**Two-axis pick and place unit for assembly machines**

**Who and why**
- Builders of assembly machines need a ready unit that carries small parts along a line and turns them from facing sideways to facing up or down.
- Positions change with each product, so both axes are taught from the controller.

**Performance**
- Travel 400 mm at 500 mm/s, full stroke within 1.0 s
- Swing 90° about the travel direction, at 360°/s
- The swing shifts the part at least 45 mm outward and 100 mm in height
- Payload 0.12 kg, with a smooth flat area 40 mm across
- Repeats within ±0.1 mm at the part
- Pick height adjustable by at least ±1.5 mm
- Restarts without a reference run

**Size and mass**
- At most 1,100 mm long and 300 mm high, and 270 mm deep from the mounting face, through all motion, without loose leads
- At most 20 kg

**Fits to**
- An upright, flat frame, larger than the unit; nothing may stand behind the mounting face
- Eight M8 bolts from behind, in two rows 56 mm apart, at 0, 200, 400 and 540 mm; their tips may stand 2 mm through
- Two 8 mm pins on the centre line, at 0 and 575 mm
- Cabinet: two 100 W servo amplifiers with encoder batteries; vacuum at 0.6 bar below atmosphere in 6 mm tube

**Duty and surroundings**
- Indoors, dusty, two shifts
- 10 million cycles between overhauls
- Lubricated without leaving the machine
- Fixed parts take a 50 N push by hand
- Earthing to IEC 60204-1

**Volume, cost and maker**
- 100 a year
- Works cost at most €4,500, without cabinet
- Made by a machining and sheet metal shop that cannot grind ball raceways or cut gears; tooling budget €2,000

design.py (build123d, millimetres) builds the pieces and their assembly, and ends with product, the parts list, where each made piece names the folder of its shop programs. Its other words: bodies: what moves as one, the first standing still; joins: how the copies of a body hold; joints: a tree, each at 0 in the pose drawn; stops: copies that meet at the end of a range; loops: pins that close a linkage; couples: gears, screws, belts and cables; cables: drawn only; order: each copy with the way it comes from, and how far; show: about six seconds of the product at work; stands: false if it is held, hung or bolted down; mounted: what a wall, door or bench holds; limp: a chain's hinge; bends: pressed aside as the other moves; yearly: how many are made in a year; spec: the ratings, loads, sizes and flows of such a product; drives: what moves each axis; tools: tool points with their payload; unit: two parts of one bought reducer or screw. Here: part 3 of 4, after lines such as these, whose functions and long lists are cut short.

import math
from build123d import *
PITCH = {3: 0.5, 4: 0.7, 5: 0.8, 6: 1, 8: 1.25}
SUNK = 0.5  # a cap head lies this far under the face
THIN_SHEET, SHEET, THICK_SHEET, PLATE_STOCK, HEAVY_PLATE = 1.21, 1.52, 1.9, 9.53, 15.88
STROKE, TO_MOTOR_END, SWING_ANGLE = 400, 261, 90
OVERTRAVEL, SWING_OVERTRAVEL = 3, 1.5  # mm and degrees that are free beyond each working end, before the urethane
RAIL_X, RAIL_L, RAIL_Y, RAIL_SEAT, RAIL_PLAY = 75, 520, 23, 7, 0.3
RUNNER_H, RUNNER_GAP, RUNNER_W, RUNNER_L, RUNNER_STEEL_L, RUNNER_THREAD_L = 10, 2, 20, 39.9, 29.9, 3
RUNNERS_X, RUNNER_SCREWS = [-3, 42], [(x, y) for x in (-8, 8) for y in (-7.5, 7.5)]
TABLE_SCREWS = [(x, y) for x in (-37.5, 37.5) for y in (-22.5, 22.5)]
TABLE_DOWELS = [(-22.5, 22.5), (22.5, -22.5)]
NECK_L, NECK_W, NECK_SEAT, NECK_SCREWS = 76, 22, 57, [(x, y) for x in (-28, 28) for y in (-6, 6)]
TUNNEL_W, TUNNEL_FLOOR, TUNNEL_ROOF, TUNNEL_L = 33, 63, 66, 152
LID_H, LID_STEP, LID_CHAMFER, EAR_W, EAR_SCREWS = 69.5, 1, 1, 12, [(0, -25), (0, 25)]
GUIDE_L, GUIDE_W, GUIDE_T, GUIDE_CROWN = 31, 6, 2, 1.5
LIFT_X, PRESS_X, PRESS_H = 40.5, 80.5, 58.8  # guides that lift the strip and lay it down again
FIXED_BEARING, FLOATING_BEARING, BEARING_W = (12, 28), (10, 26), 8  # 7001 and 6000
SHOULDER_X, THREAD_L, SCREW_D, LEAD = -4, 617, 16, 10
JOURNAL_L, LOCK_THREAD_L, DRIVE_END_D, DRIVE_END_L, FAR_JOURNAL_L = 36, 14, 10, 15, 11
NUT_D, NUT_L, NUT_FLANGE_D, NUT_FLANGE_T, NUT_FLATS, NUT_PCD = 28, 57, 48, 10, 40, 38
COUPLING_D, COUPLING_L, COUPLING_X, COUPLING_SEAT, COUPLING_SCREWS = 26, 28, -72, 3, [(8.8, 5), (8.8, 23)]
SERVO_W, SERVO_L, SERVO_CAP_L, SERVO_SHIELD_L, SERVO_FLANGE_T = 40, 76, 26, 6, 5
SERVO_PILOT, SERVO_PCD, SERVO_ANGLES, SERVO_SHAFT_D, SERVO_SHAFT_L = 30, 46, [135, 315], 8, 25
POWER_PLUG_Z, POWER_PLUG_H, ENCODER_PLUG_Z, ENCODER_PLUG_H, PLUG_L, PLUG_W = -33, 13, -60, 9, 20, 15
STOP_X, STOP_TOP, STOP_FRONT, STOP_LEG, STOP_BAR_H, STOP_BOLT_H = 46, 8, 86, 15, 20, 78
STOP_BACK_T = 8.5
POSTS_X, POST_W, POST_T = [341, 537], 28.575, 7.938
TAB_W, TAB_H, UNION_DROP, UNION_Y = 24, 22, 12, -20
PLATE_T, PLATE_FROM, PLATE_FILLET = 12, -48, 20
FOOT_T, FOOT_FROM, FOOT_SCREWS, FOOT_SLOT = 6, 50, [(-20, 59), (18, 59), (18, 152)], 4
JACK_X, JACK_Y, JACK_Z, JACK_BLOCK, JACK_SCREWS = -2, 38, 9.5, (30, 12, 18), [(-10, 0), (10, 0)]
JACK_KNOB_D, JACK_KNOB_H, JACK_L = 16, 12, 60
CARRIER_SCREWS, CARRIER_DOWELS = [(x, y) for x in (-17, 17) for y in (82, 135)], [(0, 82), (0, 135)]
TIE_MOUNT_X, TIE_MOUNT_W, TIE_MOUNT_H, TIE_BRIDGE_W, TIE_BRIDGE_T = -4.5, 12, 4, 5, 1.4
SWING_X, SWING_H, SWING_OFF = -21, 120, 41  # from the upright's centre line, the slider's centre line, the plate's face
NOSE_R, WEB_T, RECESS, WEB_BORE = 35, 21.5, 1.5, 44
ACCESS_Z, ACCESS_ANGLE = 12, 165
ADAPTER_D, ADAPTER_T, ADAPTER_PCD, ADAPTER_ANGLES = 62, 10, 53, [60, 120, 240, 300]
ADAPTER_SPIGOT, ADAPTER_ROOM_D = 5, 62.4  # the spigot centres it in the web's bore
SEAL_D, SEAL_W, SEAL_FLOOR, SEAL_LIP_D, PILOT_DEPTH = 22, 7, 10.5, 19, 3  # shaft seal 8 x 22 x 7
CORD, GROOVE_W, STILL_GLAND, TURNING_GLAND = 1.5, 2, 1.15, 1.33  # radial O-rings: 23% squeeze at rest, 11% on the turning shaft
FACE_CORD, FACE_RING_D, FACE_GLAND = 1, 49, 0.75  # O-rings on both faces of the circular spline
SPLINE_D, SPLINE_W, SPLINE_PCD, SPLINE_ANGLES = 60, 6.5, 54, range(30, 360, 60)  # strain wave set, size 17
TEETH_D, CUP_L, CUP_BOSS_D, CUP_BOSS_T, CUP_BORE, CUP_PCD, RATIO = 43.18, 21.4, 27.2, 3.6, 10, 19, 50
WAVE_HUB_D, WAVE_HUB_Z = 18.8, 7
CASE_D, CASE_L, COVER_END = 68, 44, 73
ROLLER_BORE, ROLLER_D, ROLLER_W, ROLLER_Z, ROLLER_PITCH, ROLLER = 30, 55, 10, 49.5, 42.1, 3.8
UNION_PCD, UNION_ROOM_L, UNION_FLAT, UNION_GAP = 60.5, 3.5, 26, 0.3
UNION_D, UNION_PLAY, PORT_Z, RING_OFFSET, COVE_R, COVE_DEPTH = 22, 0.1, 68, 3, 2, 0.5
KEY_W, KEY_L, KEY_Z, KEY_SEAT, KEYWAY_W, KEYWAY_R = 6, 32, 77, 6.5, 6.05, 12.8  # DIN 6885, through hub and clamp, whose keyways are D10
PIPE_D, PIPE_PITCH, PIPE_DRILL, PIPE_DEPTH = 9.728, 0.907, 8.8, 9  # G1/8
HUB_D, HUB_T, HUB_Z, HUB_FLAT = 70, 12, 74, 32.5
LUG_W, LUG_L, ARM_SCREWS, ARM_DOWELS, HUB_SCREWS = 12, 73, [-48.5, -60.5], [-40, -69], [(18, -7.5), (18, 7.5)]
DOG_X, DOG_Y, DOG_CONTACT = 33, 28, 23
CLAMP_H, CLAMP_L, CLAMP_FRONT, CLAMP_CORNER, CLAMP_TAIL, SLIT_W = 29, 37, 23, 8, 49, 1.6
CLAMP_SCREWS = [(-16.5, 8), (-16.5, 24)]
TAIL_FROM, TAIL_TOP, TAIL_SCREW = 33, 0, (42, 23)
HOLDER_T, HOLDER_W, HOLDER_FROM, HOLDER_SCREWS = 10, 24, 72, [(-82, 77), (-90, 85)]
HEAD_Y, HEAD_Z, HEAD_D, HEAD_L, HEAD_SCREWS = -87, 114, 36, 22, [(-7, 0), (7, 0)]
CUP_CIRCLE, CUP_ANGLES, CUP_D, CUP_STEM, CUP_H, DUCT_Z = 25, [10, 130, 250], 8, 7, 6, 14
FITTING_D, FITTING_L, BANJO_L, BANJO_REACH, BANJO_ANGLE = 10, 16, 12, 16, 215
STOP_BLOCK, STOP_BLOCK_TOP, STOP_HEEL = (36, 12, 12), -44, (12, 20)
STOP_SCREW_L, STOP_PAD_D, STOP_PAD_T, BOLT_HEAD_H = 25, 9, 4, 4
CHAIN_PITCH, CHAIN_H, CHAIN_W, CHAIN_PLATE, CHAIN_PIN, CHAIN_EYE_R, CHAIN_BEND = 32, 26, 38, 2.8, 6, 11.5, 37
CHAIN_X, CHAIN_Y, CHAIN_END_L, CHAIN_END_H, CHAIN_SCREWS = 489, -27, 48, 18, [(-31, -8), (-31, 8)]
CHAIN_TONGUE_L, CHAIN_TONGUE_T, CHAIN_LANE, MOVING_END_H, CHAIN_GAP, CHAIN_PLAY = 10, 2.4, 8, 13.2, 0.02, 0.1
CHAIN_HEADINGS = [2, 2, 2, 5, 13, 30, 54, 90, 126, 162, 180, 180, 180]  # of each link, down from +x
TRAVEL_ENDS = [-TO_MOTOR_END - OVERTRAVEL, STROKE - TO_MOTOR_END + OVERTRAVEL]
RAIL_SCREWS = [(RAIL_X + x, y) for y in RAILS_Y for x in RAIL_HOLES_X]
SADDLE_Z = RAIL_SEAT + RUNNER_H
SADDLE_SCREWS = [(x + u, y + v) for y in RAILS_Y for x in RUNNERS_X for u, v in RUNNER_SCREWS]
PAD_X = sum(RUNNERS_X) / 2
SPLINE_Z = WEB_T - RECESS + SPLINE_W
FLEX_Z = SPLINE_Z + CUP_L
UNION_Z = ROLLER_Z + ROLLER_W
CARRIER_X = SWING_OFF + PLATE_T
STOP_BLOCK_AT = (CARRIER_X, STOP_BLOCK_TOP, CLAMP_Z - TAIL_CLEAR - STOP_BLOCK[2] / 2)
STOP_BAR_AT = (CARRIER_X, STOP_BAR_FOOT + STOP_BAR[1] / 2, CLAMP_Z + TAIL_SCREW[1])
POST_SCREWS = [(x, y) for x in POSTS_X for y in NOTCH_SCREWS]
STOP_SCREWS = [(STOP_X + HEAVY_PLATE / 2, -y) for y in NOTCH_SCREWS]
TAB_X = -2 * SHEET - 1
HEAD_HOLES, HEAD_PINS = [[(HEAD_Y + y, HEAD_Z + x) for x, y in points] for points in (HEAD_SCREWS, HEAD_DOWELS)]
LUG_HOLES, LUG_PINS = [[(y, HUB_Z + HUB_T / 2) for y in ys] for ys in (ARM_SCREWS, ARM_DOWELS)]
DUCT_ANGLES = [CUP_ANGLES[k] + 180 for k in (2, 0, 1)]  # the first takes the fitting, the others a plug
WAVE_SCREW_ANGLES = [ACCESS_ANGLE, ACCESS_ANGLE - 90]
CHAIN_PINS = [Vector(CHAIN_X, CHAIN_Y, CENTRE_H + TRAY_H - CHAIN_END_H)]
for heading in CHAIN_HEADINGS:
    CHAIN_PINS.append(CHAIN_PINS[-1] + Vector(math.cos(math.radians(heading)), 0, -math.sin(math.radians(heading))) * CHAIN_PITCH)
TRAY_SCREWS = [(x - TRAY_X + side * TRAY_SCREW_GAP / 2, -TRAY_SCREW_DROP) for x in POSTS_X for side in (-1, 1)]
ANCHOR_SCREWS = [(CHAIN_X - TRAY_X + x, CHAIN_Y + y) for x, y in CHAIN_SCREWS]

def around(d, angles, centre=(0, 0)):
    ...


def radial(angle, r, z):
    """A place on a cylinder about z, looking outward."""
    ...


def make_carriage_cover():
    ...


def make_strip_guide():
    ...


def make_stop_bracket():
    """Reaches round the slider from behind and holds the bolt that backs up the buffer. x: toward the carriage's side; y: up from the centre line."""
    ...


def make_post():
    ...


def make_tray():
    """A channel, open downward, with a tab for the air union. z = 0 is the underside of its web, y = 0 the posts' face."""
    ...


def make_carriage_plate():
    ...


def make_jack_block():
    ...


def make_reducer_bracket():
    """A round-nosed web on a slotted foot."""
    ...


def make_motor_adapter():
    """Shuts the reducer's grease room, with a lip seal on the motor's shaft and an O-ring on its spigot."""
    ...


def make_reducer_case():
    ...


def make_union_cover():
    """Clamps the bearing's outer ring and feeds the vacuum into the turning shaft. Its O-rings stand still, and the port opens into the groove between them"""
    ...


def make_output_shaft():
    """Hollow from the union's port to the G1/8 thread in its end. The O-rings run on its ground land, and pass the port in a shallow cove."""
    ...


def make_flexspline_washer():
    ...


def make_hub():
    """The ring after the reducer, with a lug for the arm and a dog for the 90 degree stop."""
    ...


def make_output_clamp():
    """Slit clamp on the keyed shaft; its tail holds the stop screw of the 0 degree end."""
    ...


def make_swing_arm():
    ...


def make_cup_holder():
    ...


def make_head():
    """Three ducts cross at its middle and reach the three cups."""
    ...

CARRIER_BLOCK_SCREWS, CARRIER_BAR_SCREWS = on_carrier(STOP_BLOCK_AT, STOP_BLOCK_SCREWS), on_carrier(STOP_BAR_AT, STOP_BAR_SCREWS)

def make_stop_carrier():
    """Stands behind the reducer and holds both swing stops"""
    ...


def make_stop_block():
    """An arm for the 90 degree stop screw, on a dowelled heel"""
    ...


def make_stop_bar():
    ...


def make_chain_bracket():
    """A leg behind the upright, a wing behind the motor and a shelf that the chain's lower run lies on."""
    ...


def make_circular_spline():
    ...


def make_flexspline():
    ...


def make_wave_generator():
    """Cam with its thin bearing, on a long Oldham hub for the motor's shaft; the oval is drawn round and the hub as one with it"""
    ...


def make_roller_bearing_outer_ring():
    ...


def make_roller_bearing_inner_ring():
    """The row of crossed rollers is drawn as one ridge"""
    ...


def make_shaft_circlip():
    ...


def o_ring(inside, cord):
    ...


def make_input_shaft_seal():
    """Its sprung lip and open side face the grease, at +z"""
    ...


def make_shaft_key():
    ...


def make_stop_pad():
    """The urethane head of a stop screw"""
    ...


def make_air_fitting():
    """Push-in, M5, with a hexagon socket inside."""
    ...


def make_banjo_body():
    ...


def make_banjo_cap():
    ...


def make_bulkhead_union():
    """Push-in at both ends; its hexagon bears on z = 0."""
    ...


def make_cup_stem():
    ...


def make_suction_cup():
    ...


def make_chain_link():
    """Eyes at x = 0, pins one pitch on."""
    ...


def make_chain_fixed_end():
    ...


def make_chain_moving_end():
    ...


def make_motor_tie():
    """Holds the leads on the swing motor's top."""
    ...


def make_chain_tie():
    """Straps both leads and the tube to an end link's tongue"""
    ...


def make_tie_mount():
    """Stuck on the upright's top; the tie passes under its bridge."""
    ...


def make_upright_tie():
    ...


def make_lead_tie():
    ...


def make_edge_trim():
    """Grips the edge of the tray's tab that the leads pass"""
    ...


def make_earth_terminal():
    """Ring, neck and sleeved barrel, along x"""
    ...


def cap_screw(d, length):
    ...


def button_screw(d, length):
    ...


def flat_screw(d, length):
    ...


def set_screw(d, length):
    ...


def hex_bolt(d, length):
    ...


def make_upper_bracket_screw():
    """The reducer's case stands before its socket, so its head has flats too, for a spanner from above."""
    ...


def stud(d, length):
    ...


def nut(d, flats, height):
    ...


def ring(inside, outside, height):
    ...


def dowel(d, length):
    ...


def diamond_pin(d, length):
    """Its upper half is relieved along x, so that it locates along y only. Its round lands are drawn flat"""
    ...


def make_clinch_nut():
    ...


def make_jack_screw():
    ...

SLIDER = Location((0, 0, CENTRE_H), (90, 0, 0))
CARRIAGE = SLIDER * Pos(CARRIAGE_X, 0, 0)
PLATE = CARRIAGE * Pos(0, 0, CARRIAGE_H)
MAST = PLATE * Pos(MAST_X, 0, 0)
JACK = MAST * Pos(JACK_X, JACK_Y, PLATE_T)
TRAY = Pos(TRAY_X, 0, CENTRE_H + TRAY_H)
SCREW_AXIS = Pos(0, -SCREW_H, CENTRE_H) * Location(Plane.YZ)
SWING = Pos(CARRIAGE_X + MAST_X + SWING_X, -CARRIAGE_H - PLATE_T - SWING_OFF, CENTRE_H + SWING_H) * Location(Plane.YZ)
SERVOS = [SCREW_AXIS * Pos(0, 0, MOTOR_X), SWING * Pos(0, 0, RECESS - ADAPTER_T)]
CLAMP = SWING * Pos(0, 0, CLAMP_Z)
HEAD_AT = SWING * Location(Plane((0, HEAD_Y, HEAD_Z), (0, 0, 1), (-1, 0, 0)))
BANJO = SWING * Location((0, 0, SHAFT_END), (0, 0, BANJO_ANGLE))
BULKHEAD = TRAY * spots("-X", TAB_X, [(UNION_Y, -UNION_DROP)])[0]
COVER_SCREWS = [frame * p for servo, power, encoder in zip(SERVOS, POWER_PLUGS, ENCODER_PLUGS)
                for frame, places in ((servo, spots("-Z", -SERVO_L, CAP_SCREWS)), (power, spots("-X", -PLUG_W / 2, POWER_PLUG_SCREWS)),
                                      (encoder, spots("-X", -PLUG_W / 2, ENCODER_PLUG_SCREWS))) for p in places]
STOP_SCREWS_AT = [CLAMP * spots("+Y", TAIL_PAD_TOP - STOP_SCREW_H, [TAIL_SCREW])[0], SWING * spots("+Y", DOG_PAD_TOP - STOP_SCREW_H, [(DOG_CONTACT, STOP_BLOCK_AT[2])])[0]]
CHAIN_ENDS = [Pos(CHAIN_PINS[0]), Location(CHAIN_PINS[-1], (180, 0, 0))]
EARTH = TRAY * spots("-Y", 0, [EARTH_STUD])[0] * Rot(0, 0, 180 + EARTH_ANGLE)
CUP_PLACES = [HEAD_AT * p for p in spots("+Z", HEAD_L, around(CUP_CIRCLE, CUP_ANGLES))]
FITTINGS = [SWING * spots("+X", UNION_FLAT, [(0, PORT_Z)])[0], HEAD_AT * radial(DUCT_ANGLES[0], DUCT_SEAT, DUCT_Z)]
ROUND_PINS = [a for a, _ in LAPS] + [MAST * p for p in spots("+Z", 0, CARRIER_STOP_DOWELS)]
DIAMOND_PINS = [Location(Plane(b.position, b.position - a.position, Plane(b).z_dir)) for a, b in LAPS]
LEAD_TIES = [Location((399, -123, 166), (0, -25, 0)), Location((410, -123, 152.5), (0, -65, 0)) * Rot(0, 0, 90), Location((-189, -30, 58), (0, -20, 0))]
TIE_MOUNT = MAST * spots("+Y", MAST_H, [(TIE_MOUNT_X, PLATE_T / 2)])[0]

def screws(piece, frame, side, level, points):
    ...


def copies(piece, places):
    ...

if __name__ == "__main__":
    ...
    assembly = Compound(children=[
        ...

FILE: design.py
        *screws(cap_screw(5, 12), CARRIAGE, "+Z", NECK_SEAT, NECK_SCREWS),  # Neck screw
        *screws(make_strip_guide(), CARRIAGE, "+Z", TUNNEL_FLOOR - GUIDE_T, [(-LIFT_X, 0), (LIFT_X, 0)]),  # Strip guide
        *screws(make_strip_guide(), CARRIAGE, "-Z", PRESS_H, [(-PRESS_X, 0), (PRESS_X, 0)]),  # Strip guide
        CARRIAGE * make_carriage_cover(),  # Carriage cover-1
        *screws(flat_screw(3, 8), CARRIAGE, "+Z", LID_H, EAR_SCREWS),  # Carriage cover screw
        SLIDER * Location(Plane((STOP_X + HEAVY_PLATE, 0, 0), (0, 0, 1), (-1, 0, 0))) * make_stop_bracket(),  # Stop bracket-1
        *screws(flat_screw(5, 16), SLIDER, "-Z", -STOP_BACK_T, STOP_SCREWS),  # Stop bracket screw
        *screws(hex_bolt(6, 40), SLIDER, "+X", STOP_X + HEAVY_PLATE, [(0, STOP_BOLT_H)]),  # Stop bolt
        *screws(nut(6, 10, 5.2), SLIDER, "-X", STOP_X, [(0, STOP_BOLT_H)]),  # Stop bolt nut
        *copies(make_post(), [SLIDER * Pos(x, 0, 0) for x in POSTS_X]),  # Post
        *screws(flat_screw(5, 16), SLIDER, "-Z", -POST_T, POST_SCREWS),  # Post screw
        TRAY * make_tray(),  # Tray-1
        *screws(make_clinch_nut(), TRAY, "-Y", -SHEET, TRAY_SCREWS),  # Clinch nut
        *screws(flat_screw(4, 12), TRAY, "+Y", POST_T, TRAY_SCREWS),  # Tray screw
        EARTH * stud(4, 10),  # Earth stud-1
        EARTH * Pos(0, 0, SHEET) * ring(4.3, 9, 0.8),  # Earth washer-1
        EARTH * Pos(0, 0, SHEET + 0.8) * make_earth_terminal(),  # Earth terminal-1
        EARTH * Pos(0, 0, SHEET + 0.8 + 0.75) * nut(4, 7, 5),  # Earth nut-1
        TRAY * Pos(TAB_X + SHEET / 2, UNION_Y - TAB_W / 2, SHEET - TAB_H) * make_edge_trim(),  # Edge trim-1
        BULKHEAD * make_bulkhead_union(),  # Bulkhead union-1
        BULKHEAD * Pos(0, 0, -SHEET - 3) * nut(10, 12, 3),  # Bulkhead nut-1
        PLATE * make_carriage_plate(),  # Carriage plate-1
        *screws(dowel(8, 16), PLATE, "+Z", -8, TABLE_DOWELS[:1]),  # Dowel
        PLATE * Location((*TABLE_DOWELS[1], -8), (0, 0, -45)) * diamond_pin(8, 16),  # Diamond pin-2
        *screws(cap_screw(8, 16), PLATE, "+Z", PLATE_T - 8 - SUNK, TABLE_SCREWS),  # Plate screw with thread lock
        JACK * make_jack_block(),  # Jack block-1
        *screws(cap_screw(5, 25), JACK, "+Z", JACK_BLOCK[2], JACK_SCREWS),  # Jack block screw
        *screws(make_jack_screw(), JACK, "-Y", SWING_H - NOSE_R - JACK_Y - JACK_L, [(0, JACK_Z)]),  # Jack screw
        *screws(nut(6, 10, 5.2), JACK, "-Y", -JACK_BLOCK[1] / 2, [(0, JACK_Z)]),  # Jack nut
        SWING * make_reducer_bracket(),  # Reducer bracket-1
        *screws(ring(6.4, 12, 1.6), MAST, "+Z", PLATE_T + FOOT_T, FOOT_SCREWS),  # Bracket washer
        *screws(cap_screw(6, 16), MAST, "+Z", PLATE_T + FOOT_T + 1.6, FOOT_SCREWS[:2]),  # Bracket screw
        *screws(make_upper_bracket_screw(), MAST, "+Z", PLATE_T + FOOT_T + 1.6, FOOT_SCREWS[2:]),  # Upper bracket screw
        SWING * radial(ACCESS_ANGLE, NOSE_R - 1, ACCESS_Z) * set_screw(5, 5),  # Access plug-1
        SERVOS[1] * make_motor_adapter(),  # Motor adapter-1
        SERVOS[1] * Pos(0, 0, SEAL_FLOOR - SEAL_W) * make_input_shaft_seal(),  # Input shaft seal-1
        SERVOS[1] * Pos(0, 0, ADAPTER_T + ADAPTER_SPIGOT / 2) * o_ring(WEB_BORE - 2 * CORD, CORD),  # Adapter O-ring-1
        *copies(o_ring(FACE_RING_D - 2 * FACE_CORD, FACE_CORD), [SWING * Pos(0, 0, z) for z in (SPLINE_Z - SPLINE_W - FACE_GLAND / 2, SPLINE_Z + FACE_GLAND / 2)]),  # Spline O-ring
        *screws(cap_screw(3, 12), SERVOS[1], "-Z", 3 + SUNK, around(ADAPTER_PCD, ADAPTER_ANGLES)),  # Adapter screw
        SWING * Pos(0, 0, SPLINE_Z) * make_circular_spline(),  # Circular spline-1
        SWING * Pos(0, 0, SPLINE_Z) * make_flexspline(),  # Flexspline-1
        SWING * Pos(0, 0, SPLINE_Z) * make_wave_generator(),  # Wave generator-1
        *copies(set_screw(4, 5), [SWING * radial(a, SERVO_SHAFT_D / 2 + 5, ACCESS_Z) for a in WAVE_SCREW_ANGLES]),  # Wave generator screw
        *screws(cap_screw(3, 25), SWING, "-Z", RECESS + 7, around(SPLINE_PCD, SPLINE_ANGLES)),  # Spline screw
        SWING * make_reducer_case(),  # Reducer case-1
        SWING * Pos(0, 0, ROLLER_Z) * make_roller_bearing_outer_ring(),  # Roller bearing outer ring-1
        SWING * Pos(0, 0, ROLLER_Z) * make_roller_bearing_inner_ring(),  # Roller bearing inner ring-1
        SWING * make_output_shaft(),  # Output shaft-1
        SWING * Pos(0, 0, FLEX_Z - CUP_BOSS_T) * make_flexspline_washer(),  # Flexspline washer-1
        *screws(cap_screw(5, 12), SWING, "-Z", FLEX_Z - CUP_BOSS_T - THICK_SHEET, around(CUP_PCD, range(0, 360, 60))),  # Flexspline screw
        SWING * Pos(0, 0, UNION_Z) * make_shaft_circlip(),  # Shaft circlip-1
        *copies(o_ring(UNION_D, CORD), [SWING * Pos(0, 0, PORT_Z + k * RING_OFFSET) for k in (-1, 1)]),  # O-ring
        SWING * Pos(0, 0, UNION_Z + GROOVE_W / 2) * o_ring(ROLLER_D - 2 * CORD, CORD),  # Cover O-ring-1
        SWING * make_union_cover(),  # Union cover-1
        *screws(flat_screw(3, 10), SWING, "+Z", COVER_END, around(UNION_PCD, SPLINE_ANGLES)),  # Union cover screw
        *screws(make_shaft_key(), SWING, "+X", KEY_SEAT, [(0, KEY_Z + KEY_L / 2)]),  # Shaft key
        *copies(make_air_fitting(), FITTINGS),  # Air fitting
        SWING * Pos(0, 0, HUB_Z) * make_hub(),  # Hub-1
        *screws(cap_screw(5, 16), SWING, "-Z", HUB_Z + 5 + SUNK, HUB_SCREWS),  # Hub screw
        CLAMP * make_output_clamp(),  # Output clamp-1
        *screws(cap_screw(5, 20), CLAMP, "-Y", 5 + SUNK - CLAMP_H / 2, CLAMP_SCREWS),  # Clamp screw with thread lock
        STOP_SCREWS_AT[0] * hex_bolt(6, STOP_SCREW_L),  # Tail stop screw-1
        *screws(nut(6, 10, 5.2), CLAMP, "-Y", -CLAMP_H / 2, [TAIL_SCREW]),  # Swing stop nut
        SWING * make_swing_arm(),  # Swing arm-1
        *screws(cap_screw(4, 14), SWING, "+X", LUG_W - 4 - SUNK, LUG_HOLES),  # Arm screw
        *copies(dowel(4, 12), [p * Pos(0, 0, -6) for p in ROUND_PINS]),  # Small dowel
        *copies(diamond_pin(4, 12), [p * Pos(0, 0, -6) for p in DIAMOND_PINS]),  # Small diamond pin
        SWING * make_cup_holder(),  # Cup holder-1
        *screws(cap_screw(4, 16), SWING, "+X", HOLDER_T, HOLDER_SCREWS + HEAD_HOLES),  # Holder screw
        HEAD_AT * make_head(),  # Head-1
        *copies(set_screw(5, 5), [HEAD_AT * radial(a, HEAD_D / 2 - 0.5, DUCT_Z) for a in DUCT_ANGLES[1:]]),  # Duct plug
        *copies(make_cup_stem(), CUP_PLACES),  # Cup stem

        *copies(make_suction_cup(), [p * Pos(0, 0, CUP_STEM) for p in CUP_PLACES]),  # Suction cup
        BANJO * make_banjo_body(),  # Banjo body-1
        BANJO * Pos(0, 0, BANJO_L) * make_banjo_cap(),  # Banjo cap-1
        MAST * make_stop_carrier(),  # Stop carrier-1
        SWING * Pos(STOP_BLOCK_AT) * make_stop_block(),  # Stop block-1
        SWING * Pos(STOP_BAR_AT) * make_stop_bar(),  # Stop bar-1
        *screws(cap_screw(5, 16), MAST, "-Z", -PLATE_STOCK, CARRIER_BLOCK_SCREWS),  # Stop block screw
        *screws(cap_screw(4, 16), MAST, "-Z", -PLATE_STOCK, CARRIER_BAR_SCREWS),  # Stop bar screw
        STOP_SCREWS_AT[1] * hex_bolt(6, STOP_SCREW_L),  # Dog stop screw-1
        *copies(make_stop_pad(), [p * Pos(0, 0, BOLT_HEAD_H) for p in STOP_SCREWS_AT]),  # Stop pad
        *screws(nut(6, 10, 5.2), SWING, "-Y", STOP_BLOCK_TOP - STOP_BLOCK[1], [(DOG_CONTACT, STOP_BLOCK_AT[2])]),  # Swing stop nut
        MAST * Pos(0, 0, -PLATE_STOCK) * make_chain_bracket(),  # Chain bracket-1
        *screws(cap_screw(5, 20), MAST, "-Z", -PLATE_STOCK - THICK_SHEET, CARRIER_SCREWS),  # Carrier screw
        CHAIN_ENDS[0] * make_chain_fixed_end(),  # Chain fixed end-1
        *copies(make_chain_link(), [Location(pin, (0, heading, 0)) for pin, heading in zip(CHAIN_PINS, CHAIN_HEADINGS)]),  # Chain link
        CHAIN_ENDS[1] * make_chain_moving_end(),  # Chain moving end-1
        *screws(button_screw(3, 6), TRAY, "+Z", SHEET, ANCHOR_SCREWS),  # Chain screw
        *screws(button_screw(3, 6), CHAIN_ENDS[1], "+Z", MOVING_END_H + THICK_SHEET, CHAIN_SCREWS),  # Chain screw
        SERVOS[1] * Pos(0, 0, -17) * make_motor_tie(),  # Motor tie-1
        *copies(make_lead_tie(), LEAD_TIES),  # Lead tie
        TIE_MOUNT * make_tie_mount(),  # Tie mount-1
        TIE_MOUNT * Location((0, 0, TIE_MOUNT_H), (90, 0, 0)) * make_upright_tie(),  # Upright tie-1
        *copies(make_chain_tie(), [end * Location(Plane.YZ.offset(-CHAIN_END_L - CHAIN_TONGUE_L / 2)) for end in CHAIN_ENDS]),  # Chain tie
    ])


# ---------------------------------------------------------------- product

LEFT, RIGHT, FRONT, BACK, UP, DOWN = [-1, 0, 0], [1, 0, 0], [0, -1, 0], [0, 1, 0], [0, 0, 1], [0, 0, -1]


def n(name, last=1, first=1):
    """The copies of a piece, from first to last."""
    return [f"{name}-{k}" for k in range(first, last + 1)]


def at(frame, x=0, y=0, z=0):
    return [round(v, 3) for v in (frame * Pos(x, y, z)).position]


def way(frame):
    return [round(v, 4) for v in Plane(frame).z_dir]


def made(name, material, finish, *threads):
    return {name: {"folder": name.lower().replace(" ", "_"), "material": material, "finish": finish, **({"threads": list(threads)} if threads else {})}}


def unit(name, material, finish, grams, *threads, **more):
    return {"bought": name, "material": material, "finish": finish, "grams": grams, **({"threads": list(threads)} if threads else {}), **more}


def thread(male, d, pitch, start, end):
    return {"male": male, "d": d, "pitch": pitch, "from": start, "to": end}


def put(names, side, travel, **more):
    return {"put": [names] if isinstance(names, str) else names, "from": side, "travel": travel, **more}


def group(name, first, *steps):
    return {"group": name, "steps": [{"put": [first] if isinstance(first, str) else first}, *steps]}


ALUMINIUM, STAINLESS = "aluminium 6061-T6", "stainless steel 304"
SATIN, BRIGHT, BRUSHED = "#d6d6d0 anodised aluminium", "aluminium", "#b9b2a0 stainless steel"
PLATED, DARK_PLATED = "#b9b49e nickel", "#96826c nickel"
SERVO = "AC servo motor 100 W, 106 V, 0.8 A, 0.32 N m, peak 0.95 N m, 3000 rpm, with 18 bit multi-turn absolute encoder"
BALL_SCREW = f"ball screw and nut 16 x 10, thread {THREAD_L} long, 10.8 kN"
REDUCER = "strain wave reducer, cup component set 17, 50 to 1, 16 N m, long self-aligning Oldham input hub"
ANGULAR, RADIAL = "angular contact ball bearing 7001, 12 x 28 x 8, matched face to face with light preload", "deep groove ball bearing 6000, 10 x 26 x 8"
CROSSED = "crossed roller bearing 30 x 55 x 10, split outer ring, sealed, 8.36 kN"
GUIDE = f"profile rail and carriage miniature 9, long, {RAIL_L} long, 2.55 kN, two carriages with light preload"
STOP_SCREW = f"stopper bolt M6 x {STOP_SCREW_L} with urethane head, 95 Shore A"
CHAIN = "cable chain, pitch 32, 26 x 38, bend radius 50, 13 links with locking end links"
CUP = "vacuum suction cup 8 mm, flat, silicone, on an M5 stem, 1.7 N"
BANJO_NAME, BULKHEAD_NAME = "push-in banjo elbow G1/8, 6 mm tube, with resin cap", "push-in bulkhead union M10 x 1, 6 mm tube"
FIXED_INSERTS, MOVING_INSERTS = [[thread(False, 3, PITCH[3], [x, y, z], [x, y, z - 6]) for x, y in CHAIN_SCREWS] for z in (CHAIN_END_H, MOVING_END_H)]

pieces = {
    **made("Base", "steel C45", "bright steel"), **made("Carriage block", ALUMINIUM, BRIGHT),
    **made("Back plate", "mild steel S235", PLATED),
    **made("Stop bracket", "structural steel S355", DARK_PLATED, thread(False, 6, PITCH[6], [STOP_BOLT_H, 0, 0], [STOP_BOLT_H, 0, HEAVY_PLATE])),
    **made("Drive end block", ALUMINIUM, PLATED), **made("Far end block", ALUMINIUM, PLATED), **made("Coupling housing", ALUMINIUM, PLATED),
    **made("Bearing retainer", "steel C45", "blackened steel"), **made("Bearing spacer", "steel C45", "blackened steel"),
    **made("Coupling lid", STAINLESS, BRUSHED), **made("Strip retainer", STAINLESS, "stainless steel"),
    **made("Side cover", "aluminium 6063-T6", SATIN), **made("Carriage top", ALUMINIUM, SATIN), **made("Carriage cover", ALUMINIUM, "#bfc0c2 anodised aluminium"),
    **made("Strip guide", "PA12", "white plastic"),
    **made("Lubricating pad", "felt", "cream felt"), **made("Screw pad", "felt", "cream felt"),
    **made("Post", ALUMINIUM, SATIN), **made("Tray", STAINLESS, BRUSHED), **made("Chain bracket", STAINLESS, "stainless steel"),
    **made("Carriage plate", ALUMINIUM, SATIN), **made("Reducer bracket", ALUMINIUM, BRIGHT),
    **made("Jack block", "steel C45", DARK_PLATED, thread(False, 6, PITCH[6], *[[0, side * JACK_BLOCK[1] / 2, JACK_Z] for side in (-1, 1)])),
    **made("Motor adapter", ALUMINIUM, PLATED), **made("Reducer case", ALUMINIUM, BRIGHT), **made("Union cover", ALUMINIUM, BRIGHT),
    **made("Output shaft", "alloy steel 42CrMo4", "bright steel"), **made("Flexspline washer", "steel C45", "blackened steel"),
    **made("Hub", ALUMINIUM, "#d8d4c0 anodised aluminium"), **made("Swing arm", ALUMINIUM, SATIN),
    **made("Output clamp", ALUMINIUM, SATIN, thread(False, 6, PITCH[6], *[[TAIL_SCREW[0], y, TAIL_SCREW[1]] for y in (-CLAMP_H / 2, TAIL_TOP)])),
    **made("Cup holder", ALUMINIUM, SATIN), **made("Head", ALUMINIUM, SATIN), **made("Stop carrier", ALUMINIUM, SATIN),
    **made("Stop block", "steel C45", "nickel", thread(False, 6, PITCH[6], *[[DOG_CONTACT - CARRIER_X, y, 0] for y in (-STOP_BLOCK[1], 0)])),
    **made("Stop bar", "steel C45", "nickel"),
    "Servo frame": unit(SERVO, "aluminium", "black paint", 105), "Servo stator": unit(SERVO, "electrical steel", "copper", 150),
    "Servo rotor": unit(SERVO, "steel", "bright steel", 85), "Servo bearing": unit(SERVO, "bearing steel", "ground steel", 4),
    "Servo encoder board": unit(SERVO, "FR4", "green plastic", 6), "Servo encoder cap": unit(SERVO, "PBT", "black plastic", 22),
    "Servo power plug": unit(SERVO, "PBT", "black plastic", 8), "Servo encoder plug": unit(SERVO, "PBT", "black plastic", 6),
    "Servo cover screw": unit(SERVO, "steel", "nickel", 0.3),
    "Guide rail": unit(GUIDE, "bearing steel", "ground steel", 198),
    "Guide carriage": unit(GUIDE, "bearing steel", "ground steel", 26, *[thread(False, 3, PITCH[3], [x, y, RUNNER_H], [x, y, RUNNER_H - RUNNER_THREAD_L]) for x, y in RUNNER_SCREWS]),
    "Ball screw": unit(BALL_SCREW, "bearing steel", "bright steel", 935, thread(True, SCREW_D, LEAD, [0, 0, 0], [0, 0, THREAD_L]),
                       thread(True, 12, 1, [0, 0, -JOURNAL_L], [0, 0, LOCK_THREAD_L - JOURNAL_L])),
    "Ball nut": unit(BALL_SCREW, "bearing steel", "grey steel", 241, thread(False, SCREW_D, LEAD, [0, 0, -NUT_FLANGE_T], [0, 0, NUT_L - NUT_FLANGE_T])),
    "Fixed bearing inner ring": unit(ANGULAR, "bearing steel", "ground steel", 9), "Fixed bearing outer ring": unit(ANGULAR, "bearing steel", "ground steel", 12),
    "Floating bearing inner ring": unit(RADIAL, "bearing steel", "ground steel", 8), "Floating bearing outer ring": unit(RADIAL, "bearing steel", "ground steel", 11),
    "Roller bearing inner ring": unit(CROSSED, "bearing steel", "ground steel", 49), "Roller bearing outer ring": unit(CROSSED, "bearing steel", "ground steel", 71),
    "Coupling": unit("clamping disc coupling 26 x 28, bores 8 and 10, 2 N m", "aluminium", "aluminium", 30,
                     *[thread(False, 3, PITCH[3], [0.5, y, z], [8, y, z]) for y, z in COUPLING_SCREWS]),
    "Circular spline": unit(REDUCER, "cast iron", "#b09c84 steel", 68), "Flexspline": unit(REDUCER, "alloy steel", "bright steel", 30),
    "Wave generator": unit(REDUCER, "bearing steel", "bright steel", 75,
                           *[thread(False, 4, PITCH[4], *[at(radial(a, d / 2, ACCESS_Z - SPLINE_Z)) for d in (WAVE_HUB_D, SERVO_SHAFT_D)]) for a in WAVE_SCREW_ANGLES]),
    "Screw circlip": unit("shaft circlip DIN 471 10 x 1, groove 9.6 x 1.1", "spring steel", "blackened spring steel", 0.34, flexible=True),
    "Shaft circlip": unit("shaft circlip DIN 471 30 x 1.5, groove 28.6 x 1.6", "spring steel", "blackened spring steel", 3.3, flexible=True),
    "Diamond pin": unit("diamond dowel pin 8 m6 x 16, hardened and ground", "bearing steel", "ground steel", 5.4),
    **{name: unit("diamond dowel pin 4 m6 x 12, hardened and ground", "bearing steel", "ground steel", 1) for name in ("Neck diamond pin", "Small diamond pin")},
    "Shaft key": unit("parallel key DIN6885 A 6 x 6 x 32, steel C45", "steel C45", "bright steel", 8.7),
    "Input shaft seal": unit("rotary shaft seal 8 x 22 x 7, type A, nbr", "rubber", "black rubber", 5.1),
    "End cap": unit("bore sealing cap 26 x 5, nbr", "rubber", "black rubber", 4), "Oiling plug": unit("blind grommet for an 8 mm hole in a 2 mm wall, nbr", "rubber", "grey rubber", 0.2),
    "Edge trim": unit("edge trim for 1 to 2 mm sheet, EPDM", "rubber", "black rubber", 0.3),
    "Earth terminal": unit("crimp ring terminal M4, red, 0.5-1.5 mm2", "copper, tinned", "tin", 0.6),
    **{name: unit(STOP_SCREW, "steel", "nickel", 8, thread(True, 6, PITCH[6], [0, 0, 0], [0, 0, -STOP_SCREW_L])) for name in ("Tail stop screw", "Dog stop screw")},
    "Stop pad": unit(STOP_SCREW, "polyurethane rubber", "amber rubber", 0.3),
    "Upper bracket screw": unit("hexagon head screw M6 x 16 with hexagon socket", "steel", "nickel", 6, thread(True, 6, PITCH[6], [0, 0, 0], [0, 0, -16])),
    "Buffer": unit("urethane buffer ring 28 x 18 x 28, 90 Shore A", "polyurethane rubber", "amber rubber", 12),
    "Grease nipple": unit("grease nipple M4, 3.5 mm head", "steel", "nickel", 1, thread(True, 4, PITCH[4], [0, 0, 0], [0, 0, -4])),
    "Dust strip": unit("sealing strip for sliders, hard-rolled magnetic stainless 32 x 0.1", "stainless steel 430", "#b5a48e stainless steel", 15, flexible=True),
    "Magnet strip": unit("rubber magnet strip 4 x 1, self-adhesive", "rubber", "black rubber", 9),
    "Air fitting": unit("push-in pneumatic fitting M5, 6 mm tube, hexagon socket", "brass", "nickel", 5, thread(True, 5, PITCH[5], [0, 0, 0], [0, 0, -4])),
    "Banjo body": unit(BANJO_NAME, "brass", "nickel", 18, thread(True, PIPE_D, PIPE_PITCH, [0, 0, 0], [0, 0, -6.5])),
    "Banjo cap": unit(BANJO_NAME, "PBT", "#ece6cc plastic", 3),
    "Bulkhead union": unit(BULKHEAD_NAME, "brass", "nickel", 12, thread(True, 10, 1, [0, 0, 0], [0, 0, -12])),
    "Bulkhead nut": unit("panel nut M10 x 1, 12 across flats", "brass", "nickel", 1.2, thread(False, 10, 1, [0, 0, 0], [0, 0, 3])),
    "Cup stem": unit(CUP, "brass", "#6b665c nickel", 2.5, thread(True, 5, PITCH[5], [0, 0, 0], [0, 0, -4.5])),
    "Suction cup": unit(CUP, "silicone rubber", "#dcdccb rubber", 0.12),
    "Chain link": unit(CHAIN, "PA6-GF30", "#6e6e6c plastic", 12),
    "Chain fixed end": unit(CHAIN, "PA6-GF30", "#6e6e6c plastic", 15, *FIXED_INSERTS), "Chain moving end": unit(CHAIN, "PA6-GF30", "#6e6e6c plastic", 15, *MOVING_INSERTS),
    "Motor tie": unit("cable tie 3.6 x 200, nylon, 180 N", "pa66", "black plastic", 1, flexible=True),
    "Tie mount": unit("cable tie mount 12 x 12, self-adhesive, nylon", "pa66", "black plastic", 0.3),
    "Lead tie": unit("cable tie 3.6 x 140, nylon, 180 N", "pa66", "natural white nylon", 0.5, flexible=True),
    **{name: unit("cable tie 3.6 x 140, nylon, 180 N", "pa66", "black plastic", 0.5, flexible=True) for name in ("Upright tie", "Chain tie")},
    "Jack screw": unit("thumb screw M6 x 60, head 16 x 12", "steel", DARK_PLATED, 30, thread(True, 6, PITCH[6], [0, 0, 0], [0, 0, -JACK_L])),
    **{name: {"bought": size, **({"finish": "nickel"} if " M" in size else {})} for size, names in {
        "ISO4762 M3x8": ["Rail screw"], "ISO4762 M3x10": ["Coupling screw", "Bearing retainer screw", "Saddle screw with thread lock"], "ISO4762 M3x12": ["Adapter screw"],
        "ISO4762 M3x25": ["Spline screw"], "ISO4762 M4x10": ["Servo screw"], "ISO4762 M4x14": ["Arm screw"],
        "ISO4762 M4x16": ["Holder screw", "Stop bar screw"], "ISO4762 M4x25": ["Housing screw"], "ISO4762 M5x12": ["Neck screw", "Flexspline screw"],
        "ISO4762 M5x16": ["Nut screw", "Hub screw", "Stop block screw"], "ISO4762 M5x20": ["End block screw", "Clamp screw with thread lock", "Carrier screw"],
        "ISO4762 M5x25": ["Jack block screw"], "ISO4762 M6x16": ["Bracket screw"], "ISO4762 M8x16": ["Plate screw with thread lock"],
        "ISO7380 M3x6": ["Lid screw", "Chain screw"], "ISO7380 M4x8": ["Strip screw"],
        "ISO10642 M3x6": ["Side cover screw"], "ISO10642 M3x8": ["Carriage cover screw"], "ISO10642 M3x10": ["Union cover screw"], "ISO10642 M4x12": ["Tray screw"],
        "ISO10642 M5x16": ["Post screw", "Stop bracket screw"], "ISO10642 M8x16": ["Base screw"],
        "ISO4026 M4x5": ["Wave generator screw", "Oil way plug"], "ISO4026 M5x5": ["Access plug", "Duct plug"],
        "ISO4017 M6x40": ["Stop bolt"], "ISO4032 M6": ["Jack nut", "Swing stop nut", "Stop bolt nut"], "ISO10511 M4": ["Earth nut"], "ISO4035 M12x1": ["Bearing lock nut"],
        "ISO7089 M4": ["Earth washer"], "ISO7089 M6": ["Bracket washer"], "ISO2338 4x12": ["Neck dowel", "Small dowel"], "ISO2338 8x16": ["Dowel"],
        "CLINCH M4": ["Clinch nut"], "STUD M4x10": ["Earth stud"],  # the hardened kinds for stainless sheet
        "ORING 22x1.5": ["O-ring"], "ORING 41x1.5": ["Adapter O-ring"], "ORING 47x1": ["Spline O-ring"], "ORING 52x1.5": ["Cover O-ring"]}.items() for name in names},
}


def servo(k, moving=False):
    """The copies of the travel servo (1) or the swing servo (2)."""
    parts, small = ("frame", "stator", "encoder board", "encoder cap", "power plug", "encoder plug") + ("rotor",) * moving, len(COVER_SCREWS) // 2
    return [f"Servo {part}-{k}" for part in parts] + n("Servo bearing", 2 * k, 2 * k - 1) + n("Servo cover screw", small * k, small * (k - 1) + 1)


BASE_PINS, TABLE_PINS, NECK_PINS = ["Dowel-1", "Diamond pin-1"], ["Dowel-2", "Diamond pin-2"], ["Neck dowel-1", "Neck diamond pin-1"]
ARM_PINS, HOLDER_PINS = n("Small dowel", 2) + n("Small diamond pin", 2), ["Small dowel-3", "Small diamond pin-3"]
CARRIER_PINS = [*n("Small dowel", 6, 4), "Small diamond pin-4"]
SADDLE = n("Saddle screw with thread lock", len(SADDLE_SCREWS))
LINKS = [f"link {k + 1}" for k in range(len(CHAIN_HEADINGS))]
CHAIN_BENDS = [b - a for a, b in zip([0, *CHAIN_HEADINGS], CHAIN_HEADINGS)]
bodies = {
    "frame": [],
    "screw": ["Ball screw-1", *n("Fixed bearing inner ring", 2), "Bearing spacer-1", "Bearing lock nut-1", "Floating bearing inner ring-1", "Screw circlip-1", "Coupling-1",
              *n("Coupling screw", 2), "Servo rotor-1"],
    "carriage": ["Carriage block-1", *n("Guide carriage", 4), *SADDLE, *n("Lubricating pad", 2), "Screw pad-1", *n("Grease nipple", 2), "Oil way plug-1",
                 "Ball nut-1", *n("Nut screw", 4), "Carriage top-1", *NECK_PINS, *n("Neck screw", 4), *n("Strip guide", 4), "Carriage cover-1",
                 *n("Carriage cover screw", 2), "Carriage plate-1", *TABLE_PINS, *n("Plate screw with thread lock", 4), "Jack block-1", *n("Jack block screw", 2), "Jack screw-1",
                 "Jack nut-1", "Reducer bracket-1", *n("Bracket washer", 3), *n("Bracket screw", 2), "Upper bracket screw-1", "Access plug-1", "Motor adapter-1",
                 "Input shaft seal-1", "Adapter O-ring-1", *n("Adapter screw", 4), *servo(2), *n("Servo screw", 4, 3), "Circular spline-1", *n("Spline O-ring", 2),
                 *n("Spline screw", 6), "Reducer case-1", "Roller bearing outer ring-1", "Union cover-1", *n("O-ring", 2), "Cover O-ring-1", *n("Union cover screw", 6),
                 "Air fitting-1", "Stop carrier-1", *CARRIER_PINS, "Stop block-1", "Stop bar-1", *n("Stop block screw", 2), *n("Stop bar screw", 2), "Dog stop screw-1",
                 "Stop pad-2", "Swing stop nut-2", "Chain bracket-1", *n("Carrier screw", 4), "Chain moving end-1", *n("Chain screw", 4, 3), "Motor tie-1",
                 *n("Lead tie", 2), "Tie mount-1", "Upright tie-1", "Chain tie-2"],
    "swing rotor": ["Servo rotor-2", "Wave generator-1", *n("Wave generator screw", 2)],
    "arm": ["Output shaft-1", "Flexspline-1", "Flexspline washer-1", *n("Flexspline screw", 6), "Roller bearing inner ring-1", "Shaft circlip-1", "Shaft key-1", "Hub-1",
            *n("Hub screw", 2), "Output clamp-1", *n("Clamp screw with thread lock", 2), "Tail stop screw-1", "Stop pad-1", "Swing stop nut-1", "Swing arm-1", *ARM_PINS,
            *n("Arm screw", 2), "Cup holder-1", *HOLDER_PINS, *n("Holder screw", 4), "Head-1", *n("Duct plug", 2), *n("Cup stem", 3), *n("Suction cup", 3), "Air fitting-2",
            "Banjo body-1", "Banjo cap-1"],
    **{link: [f"Chain link-{k + 1}"] for k, link in enumerate(LINKS)},
}


def route(body, *points):
    """Points of a cable on one body, each with its direction."""
    return [[body, [round(v, 1) for v in p[:3]], list(p[3:])] for p in points]


def through_chain(lane):
    """From the moving end to the fixed end, in one of the chain's lanes."""
    low, high = [pin + Vector(-CHAIN_END_L - CHAIN_TONGUE_L, lane, 0) for pin in (CHAIN_PINS[-1], CHAIN_PINS[0])]
    inward = Vector(CHAIN_END_L / 2, 0, 0)
    middles = [[link, [round(v, 1) for v in (a + b) / 2 + Vector(0, lane, 0)], [round(v, 3) for v in (a - b).normalized()]] for link, a, b in zip(LINKS, CHAIN_PINS, CHAIN_PINS[1:])]
    return route("carriage", (*low, *RIGHT), (*(low + inward), *RIGHT)) + middles[::-1] + route("frame", (*(high + inward), *LEFT), (*high, *LEFT))


def plug_mouth(k, z, height, across):
    return at(SERVOS[k], across, 4 - SERVO_W / 2 - height, z - PLUG_L / 2)


# Medium thread lock goes on all that turns or shakes: the bearing lock nut, and the screws of rails, saddle, plate, ball nut, flexspline,
# wave generator, hub and clamp. The flexspline's six M5 are class 12.9, at 9 N m: they hold 55 N m even if the faces are greasy.
# The duct, oil way and access plugs get thread sealant; fittings and cup stems come with their gaskets.
# The carriages slide onto their rails from the shipping arbors. The upper rail is tightened last, as the saddle is run along it.
# The ball nut's screws are tightened once both end blocks and their bearings are on, with the carriage near the drive end.
# The strip's far end is clamped once the carriage cover has laid it down, and drawn just taut.
# The pads are soaked in oil, and refilled through the side covers' plugs: above for both rails, below for the ball nut. The strain wave set is packed with 10 g of its grease.
# The bracket's height is set before the swing stops, which follow it by 2 mm either way.
order = [
    {"put": ["Base-1"]}, group("back plate", "Back plate-1", put(BASE_PINS, FRONT, 20)), put("@back plate", BACK, 20), put(n("Base screw", 12), BACK, 25),
    put(n("Guide rail", 2), FRONT, 30), put(n("Rail screw", len(RAIL_SCREWS)), FRONT, 30),
    put(n("Guide carriage", 2), RIGHT, 265), put(n("Lubricating pad", 2), RIGHT, 225), put(n("Guide carriage", 4, 3), RIGHT, 220),
    group("carriage block", "Carriage block-1", put("Grease nipple-1", UP, 15), put(["Grease nipple-2", "Oil way plug-1"], DOWN, 15)),
    put("@carriage block", FRONT, 30), put(SADDLE, FRONT, 45),
    group("ball screw", ["Ball screw-1", "Ball nut-1"], put("Screw pad-1", RIGHT, 265)),
    put("@ball screw", LEFT, 640), put(n("Nut screw", 4), LEFT, 25),
    group("drive end", "Drive end block-1", put("Buffer-1", RIGHT, 20)), put("@drive end", LEFT, 110), put(n("End block screw", 4), FRONT, 50),
    *[put([f"Fixed bearing inner ring-{k}", f"Fixed bearing outer ring-{k}"], LEFT, 55) for k in (1, 2)],
    put("Bearing retainer-1", LEFT, 40), put(n("Bearing retainer screw", 4), LEFT, 20), put("Bearing spacer-1", LEFT, 40), put("Bearing lock nut-1", LEFT, 35),
    group("far end", "Far end block-1", put("Buffer-2", LEFT, 20)), put("@far end", RIGHT, 55), put(n("End block screw", 8, 5), FRONT, 50),
    put(["Floating bearing inner ring-1", "Floating bearing outer ring-1"], RIGHT, 35), put("Screw circlip-1", RIGHT, 25), put("End cap-1", RIGHT, 15),
    group("coupling", "Coupling-1", put(n("Coupling screw", 2), FRONT, 20)), put("@coupling", LEFT, 20), put("Coupling housing-1", LEFT, 60), put(n("Housing screw", 4), RIGHT, 45),
    put(servo(1, True), LEFT, 35), put(n("Servo screw", 2), LEFT, 80), put("Coupling lid-1", FRONT, 20), put(n("Lid screw", 2), FRONT, 15),
    group("table", "Carriage top-1", put(NECK_PINS, BACK, 15), put(TABLE_PINS, FRONT, 15), put(n("Strip guide", 2), FRONT, 15)),
    put("@table", FRONT, 20), put(n("Neck screw", 4), FRONT, 30),
    *[step for k, side in ((1, UP), (2, DOWN)) for step in (group(f"side {k}", f"Side cover-{k}", put(f"Magnet strip-{k}", FRONT, 10), put(f"Oiling plug-{k}", side, 10)),
                                                           put(f"@side {k}", side, 35), put(n("Side cover screw", 2 * k, 2 * k - 1), side, 15))],
    put("Dust strip-1", FRONT, 25), put("Strip retainer-1", FRONT, 15), put(n("Strip screw", 2), FRONT, 20),
    group("carriage cover", "Carriage cover-1", put(n("Strip guide", 4, 3), BACK, 10)), put("@carriage cover", FRONT, 25), put(n("Carriage cover screw", 2), FRONT, 15),
    put("Strip retainer-2", FRONT, 15), put(n("Strip screw", 4, 3), FRONT, 20),
    put("Stop bracket-1", DOWN, 55), put(n("Stop bracket screw", 2), BACK, 30), put("Stop bolt-1", RIGHT, 50), put("Stop bolt nut-1", LEFT, 30),
    put("Carriage plate-1", FRONT, 20), put(n("Plate screw with thread lock", 4), FRONT, 30),
    put("Reducer bracket-1", FRONT, 20), put(n("Bracket washer", 3), FRONT, 15), put([*n("Bracket screw", 2), "Upper bracket screw-1"], FRONT, 25),
    put("Jack block-1", FRONT, 20), put(n("Jack block screw", 2), FRONT, 35),
    group("jack screw", "Jack screw-1", put("Jack nut-1", UP, 65)), put("@jack screw", DOWN, 65),
    group("output", "Output shaft-1", put("Flexspline-1", LEFT, 15), put("Flexspline washer-1", LEFT, 30), put(n("Flexspline screw", 6), LEFT, 40),
          put("Circular spline-1", LEFT, 15)),
    group("union cover", "Union cover-1", put("O-ring-1", LEFT, 15), put("O-ring-2", RIGHT, 10)),
    group("reducer", "Reducer case-1", put(["Roller bearing inner ring-1", "Roller bearing outer ring-1"], RIGHT, 30), put("Spline O-ring-2", LEFT, 10), put("@output", LEFT, 105),
          put("Shaft circlip-1", RIGHT, 70), put("Cover O-ring-1", RIGHT, 70), put("@union cover", RIGHT, 70), put(n("Union cover screw", 6), RIGHT, 25),
          put(["Air fitting-1", "Shaft key-1"], BACK, 15)),
    put("Spline O-ring-1", RIGHT, 35), put("@reducer", RIGHT, 40), put(n("Spline screw", 6), LEFT, 40),
    group("adapter", "Motor adapter-1", put("Input shaft seal-1", LEFT, 15), put("Adapter O-ring-1", RIGHT, 10)),
    group("swing servo", servo(2, True), put("@adapter", RIGHT, 30), put(n("Servo screw", 4, 3), LEFT, 80), put("Wave generator-1", RIGHT, 15),
          *[put(f"Wave generator screw-{k + 1}", way(SWING * radial(a, 0, 0)), 12) for k, a in enumerate(WAVE_SCREW_ANGLES)]),
    put("@swing servo", LEFT, 40), put(n("Adapter screw", 4), LEFT, 90), put("Access plug-1", way(SWING * radial(ACCESS_ANGLE, 0, 0)), 12),
    group("head", "Head-1", *[put([f"Cup stem-{k}", f"Suction cup-{k}"], FRONT, 12) for k in (1, 2, 3)], put("Air fitting-2", way(FITTINGS[1]), 12),
          *[put(f"Duct plug-{k}", way(HEAD_AT * radial(DUCT_ANGLES[k], 0, 0)), 12) for k in (1, 2)]),
    group("swing arm", "Swing arm-1", put(ARM_PINS, BACK, 15)), group("holder", "Cup holder-1", put(HOLDER_PINS, FRONT, 15)),
    group("arm", "Output clamp-1", put(n("Clamp screw with thread lock", 2), DOWN, 30), put(["Tail stop screw-1", "Stop pad-1"], UP, 45), put("Swing stop nut-1", DOWN, 15),
          put("Hub-1", LEFT, 15), put(n("Hub screw", 2), LEFT, 25), put("@swing arm", FRONT, 15), put(n("Arm screw", 2), BACK, 25), put("@holder", BACK, 15), put("@head", FRONT, 15),
          put(n("Holder screw", 4), BACK, 25)),
    put("@arm", RIGHT, 70), put("Banjo body-1", RIGHT, 15), put("Banjo cap-1", RIGHT, 12),
    group("stop carrier", "Stop carrier-1", put(CARRIER_PINS, FRONT, 15), put(["Stop block-1", "Stop bar-1"], FRONT, 10), put(n("Stop block screw", 2) + n("Stop bar screw", 2), BACK, 25),
          put(["Dog stop screw-1", "Stop pad-2"], UP, 40), put("Swing stop nut-2", DOWN, 15)),
    put("@stop carrier", BACK, 45),
    # The chain is bought with its links snapped together
    group("chain", "Chain fixed end-1", *[{"put": [link], "in_place": "opened"} for link in [*n("Chain link", len(LINKS)), "Chain moving end-1"]],
          put("Chain bracket-1", DOWN, 10), put(n("Chain screw", 4, 3), DOWN, 12)),
    put("@chain", BACK, 70), put(n("Carrier screw", 4), BACK, 30),
    put(n("Post", 2), BACK, 20), put(n("Post screw", 4), BACK, 25),
    group("tray", "Tray-1", put(n("Clinch nut", 4), FRONT, 8), put("Earth stud-1", BACK, 15), *[put(f"Earth {part}-1", FRONT, 12) for part in ("washer", "terminal", "nut")],
          put("Bulkhead union-1", LEFT, 20), put("Bulkhead nut-1", RIGHT, 15), put("Edge trim-1", FRONT, 8)),
    put("Tie mount-1", UP, 10), put("@tray", UP, 40), put(n("Tray screw", 4), BACK, 20), put(n("Chain screw", 2), UP, 12),
    {"put": ["Motor tie-1", *n("Lead tie", len(LEAD_TIES)), "Upright tie-1", *n("Chain tie", 2)], "in_place": "tied"},
]


def chain_pose(travel):
    """The links' hinges with the carriage at travel: two straight runs and an even bend between them."""
    gap = CHAIN_PINS[-1] - CHAIN_PINS[0]
    start, length, headings = len(LINKS) / 4 + travel / CHAIN_PITCH / 2, len(LINKS) / 2, CHAIN_HEADINGS
    for _ in range(40 * (travel != 0)):
        headings = [180 * min(max((k - start) / length, 0), 1) for k in range(len(LINKS))]
        ahead = (gap.X + travel) / CHAIN_PITCH - sum(math.cos(math.radians(a)) for a in headings)
        longer = (-gap.Z / CHAIN_PITCH - sum(math.sin(math.radians(a)) for a in headings)) * math.pi / 2
        start, length = start + (ahead - longer) / 2, length + longer
    return {link: round(b - a - bend, 3) for link, a, b, bend in zip(LINKS, [0, *headings], headings, CHAIN_BENDS)}


def run(start, end):
    step = int(math.copysign(CHAIN_PITCH / 2, end - start))
    return [{"move": {"travel": x, **chain_pose(x)}, "seconds": 0.1, "steady": True} for x in range(start + step, end + step, step)]


product = {
    "name": "Linear axis pick and place robot, 400 mm stroke with a 90 degree swing arm",
    "yearly": 100,
    "pieces": pieces,
    "bodies": bodies,
    "joins": [
        *[[pin, "Back plate-1", "press"] for pin in BASE_PINS], *[[pin, "Carriage top-1", "press"] for pin in NECK_PINS + TABLE_PINS],
        *[[pin, piece, "press"] for piece, pins in (("Swing arm-1", ARM_PINS), ("Cup holder-1", HOLDER_PINS), ("Stop carrier-1", CARRIER_PINS)) for pin in pins],
        *[[c, "Tray-1", "press"] for c in [*n("Clinch nut", 4), "Earth stud-1"]], ["Edge trim-1", "Tray-1", "clamp"],
        ["Buffer-1", "Drive end block-1", "press"], ["Buffer-2", "Far end block-1", "press"], ["End cap-1", "Far end block-1", "press"],
        ["Input shaft seal-1", "Motor adapter-1", "press"], *[[f"Oiling plug-{k}", f"Side cover-{k}", "snap"] for k in (1, 2)],
        *[[g, "Carriage top-1", "glue"] for g in n("Strip guide", 2)], *[[g, "Carriage cover-1", "glue"] for g in n("Strip guide", 4, 3)],
        *[[f"Magnet strip-{k}", f"Side cover-{k}", "glue"] for k in (1, 2)],
        *[[r, "Ball screw-1", "press"] for r in ["Floating bearing inner ring-1", *n("Fixed bearing inner ring", 2)]],
        ["Banjo cap-1", "Banjo body-1", "press"], ["Roller bearing inner ring-1", "Output shaft-1", "press"],
        ["Coupling-1", "Ball screw-1", "clamp"], ["Coupling-1", "Servo rotor-1", "clamp"], ["Output clamp-1", "Output shaft-1", "clamp"],
        ["Stop pad-1", "Tail stop screw-1", "glue"], ["Stop pad-2", "Dog stop screw-1", "glue"],  # bought bonded on
        ["Tie mount-1", "Carriage plate-1", "glue"], ["Upright tie-1", "Tie mount-1", "tie"],
        ["Motor tie-1", "Servo frame-2", "tie"], ["Chain tie-1", "Chain fixed end-1", "tie"], ["Chain tie-2", "Chain moving end-1", "tie"],
    ],
    # The controller keeps to STROKE and SWING_ANGLE; the ranges reach on to where the urethane is met
    "joints": [
        {"name": "travel", "type": "slide", "on": "frame", "moves": "carriage", "at": at(CARRIAGE, PAD_X, 0, SADDLE_Z), "axis": RIGHT, "range": TRAVEL_ENDS},
        {"name": "screw", "type": "hinge", "on": "frame", "moves": "screw", "at": at(SCREW_AXIS, z=SHOULDER_X - BEARING_W), "axis": RIGHT},
        {"name": "swing", "type": "hinge", "on": "carriage", "moves": "arm", "at": at(SWING, z=ROLLER_Z + ROLLER_W / 2), "axis": LEFT,
         "range": [-SWING_OVERTRAVEL, SWING_ANGLE + SWING_OVERTRAVEL]},
        {"name": "swing rotor", "type": "hinge", "on": "carriage", "moves": "swing rotor", "at": at(SERVOS[1]), "axis": LEFT},
        *[{"name": link, "type": "hinge", "on": before, "moves": link, "at": at(Pos(pin)), "axis": BACK, "range": [-bend, CHAIN_BEND - bend], "limp": True}
          for link, before, pin, bend in zip(LINKS, ["frame", *LINKS], CHAIN_PINS, CHAIN_BENDS)],
    ],
    "loops": [{"between": [LINKS[-1], "carriage"], "at": at(Pos(CHAIN_PINS[-1])), "axis": BACK}],
    "couples": [
        {"follows": "screw", "drive": "travel", "ratio": -360 / LEAD, "between": ["Ball screw-1", "Ball nut-1"], "unit": True},
        {"follows": "swing rotor", "drive": "swing", "ratio": -RATIO, "between": ["Wave generator-1", "Flexspline-1"], "unit": True},
    ],
    "stops": [
        {"joint": "travel", "at": TRAVEL_ENDS[0], "between": ["Ball nut-1", "Buffer-1"]},
        {"joint": "travel", "at": TRAVEL_ENDS[1], "between": ["Carriage block-1", "Buffer-2"]},
        {"joint": "swing", "at": -SWING_OVERTRAVEL, "between": ["Stop pad-1", "Stop bar-1"]},
        {"joint": "swing", "at": SWING_ANGLE + SWING_OVERTRAVEL, "between": ["Hub-1", "Stop pad-2"]},
    ],
    "bends": [["Dust strip-1", other] for other in ["Carriage top-1", "Carriage cover-1", *n("Strip guide", 4), *n("Neck screw", 4), *NECK_PINS]],
    "drives": [
        {"joint": "travel", "by": ["Servo stator-1", "Servo rotor-1"], "rated": 180, "peak": 537, "speed": 500, "brake": False},
        {"joint": "swing", "by": ["Servo stator-2", "Servo rotor-2"], "rated": 12, "peak": 34, "speed": 360, "brake": False},
    ],
    "tools": [{"on": "Suction cup-1", "at": at(CUP_PLACES[0], z=CUP_STEM + CUP_H), "payload_kg": 0.12}],
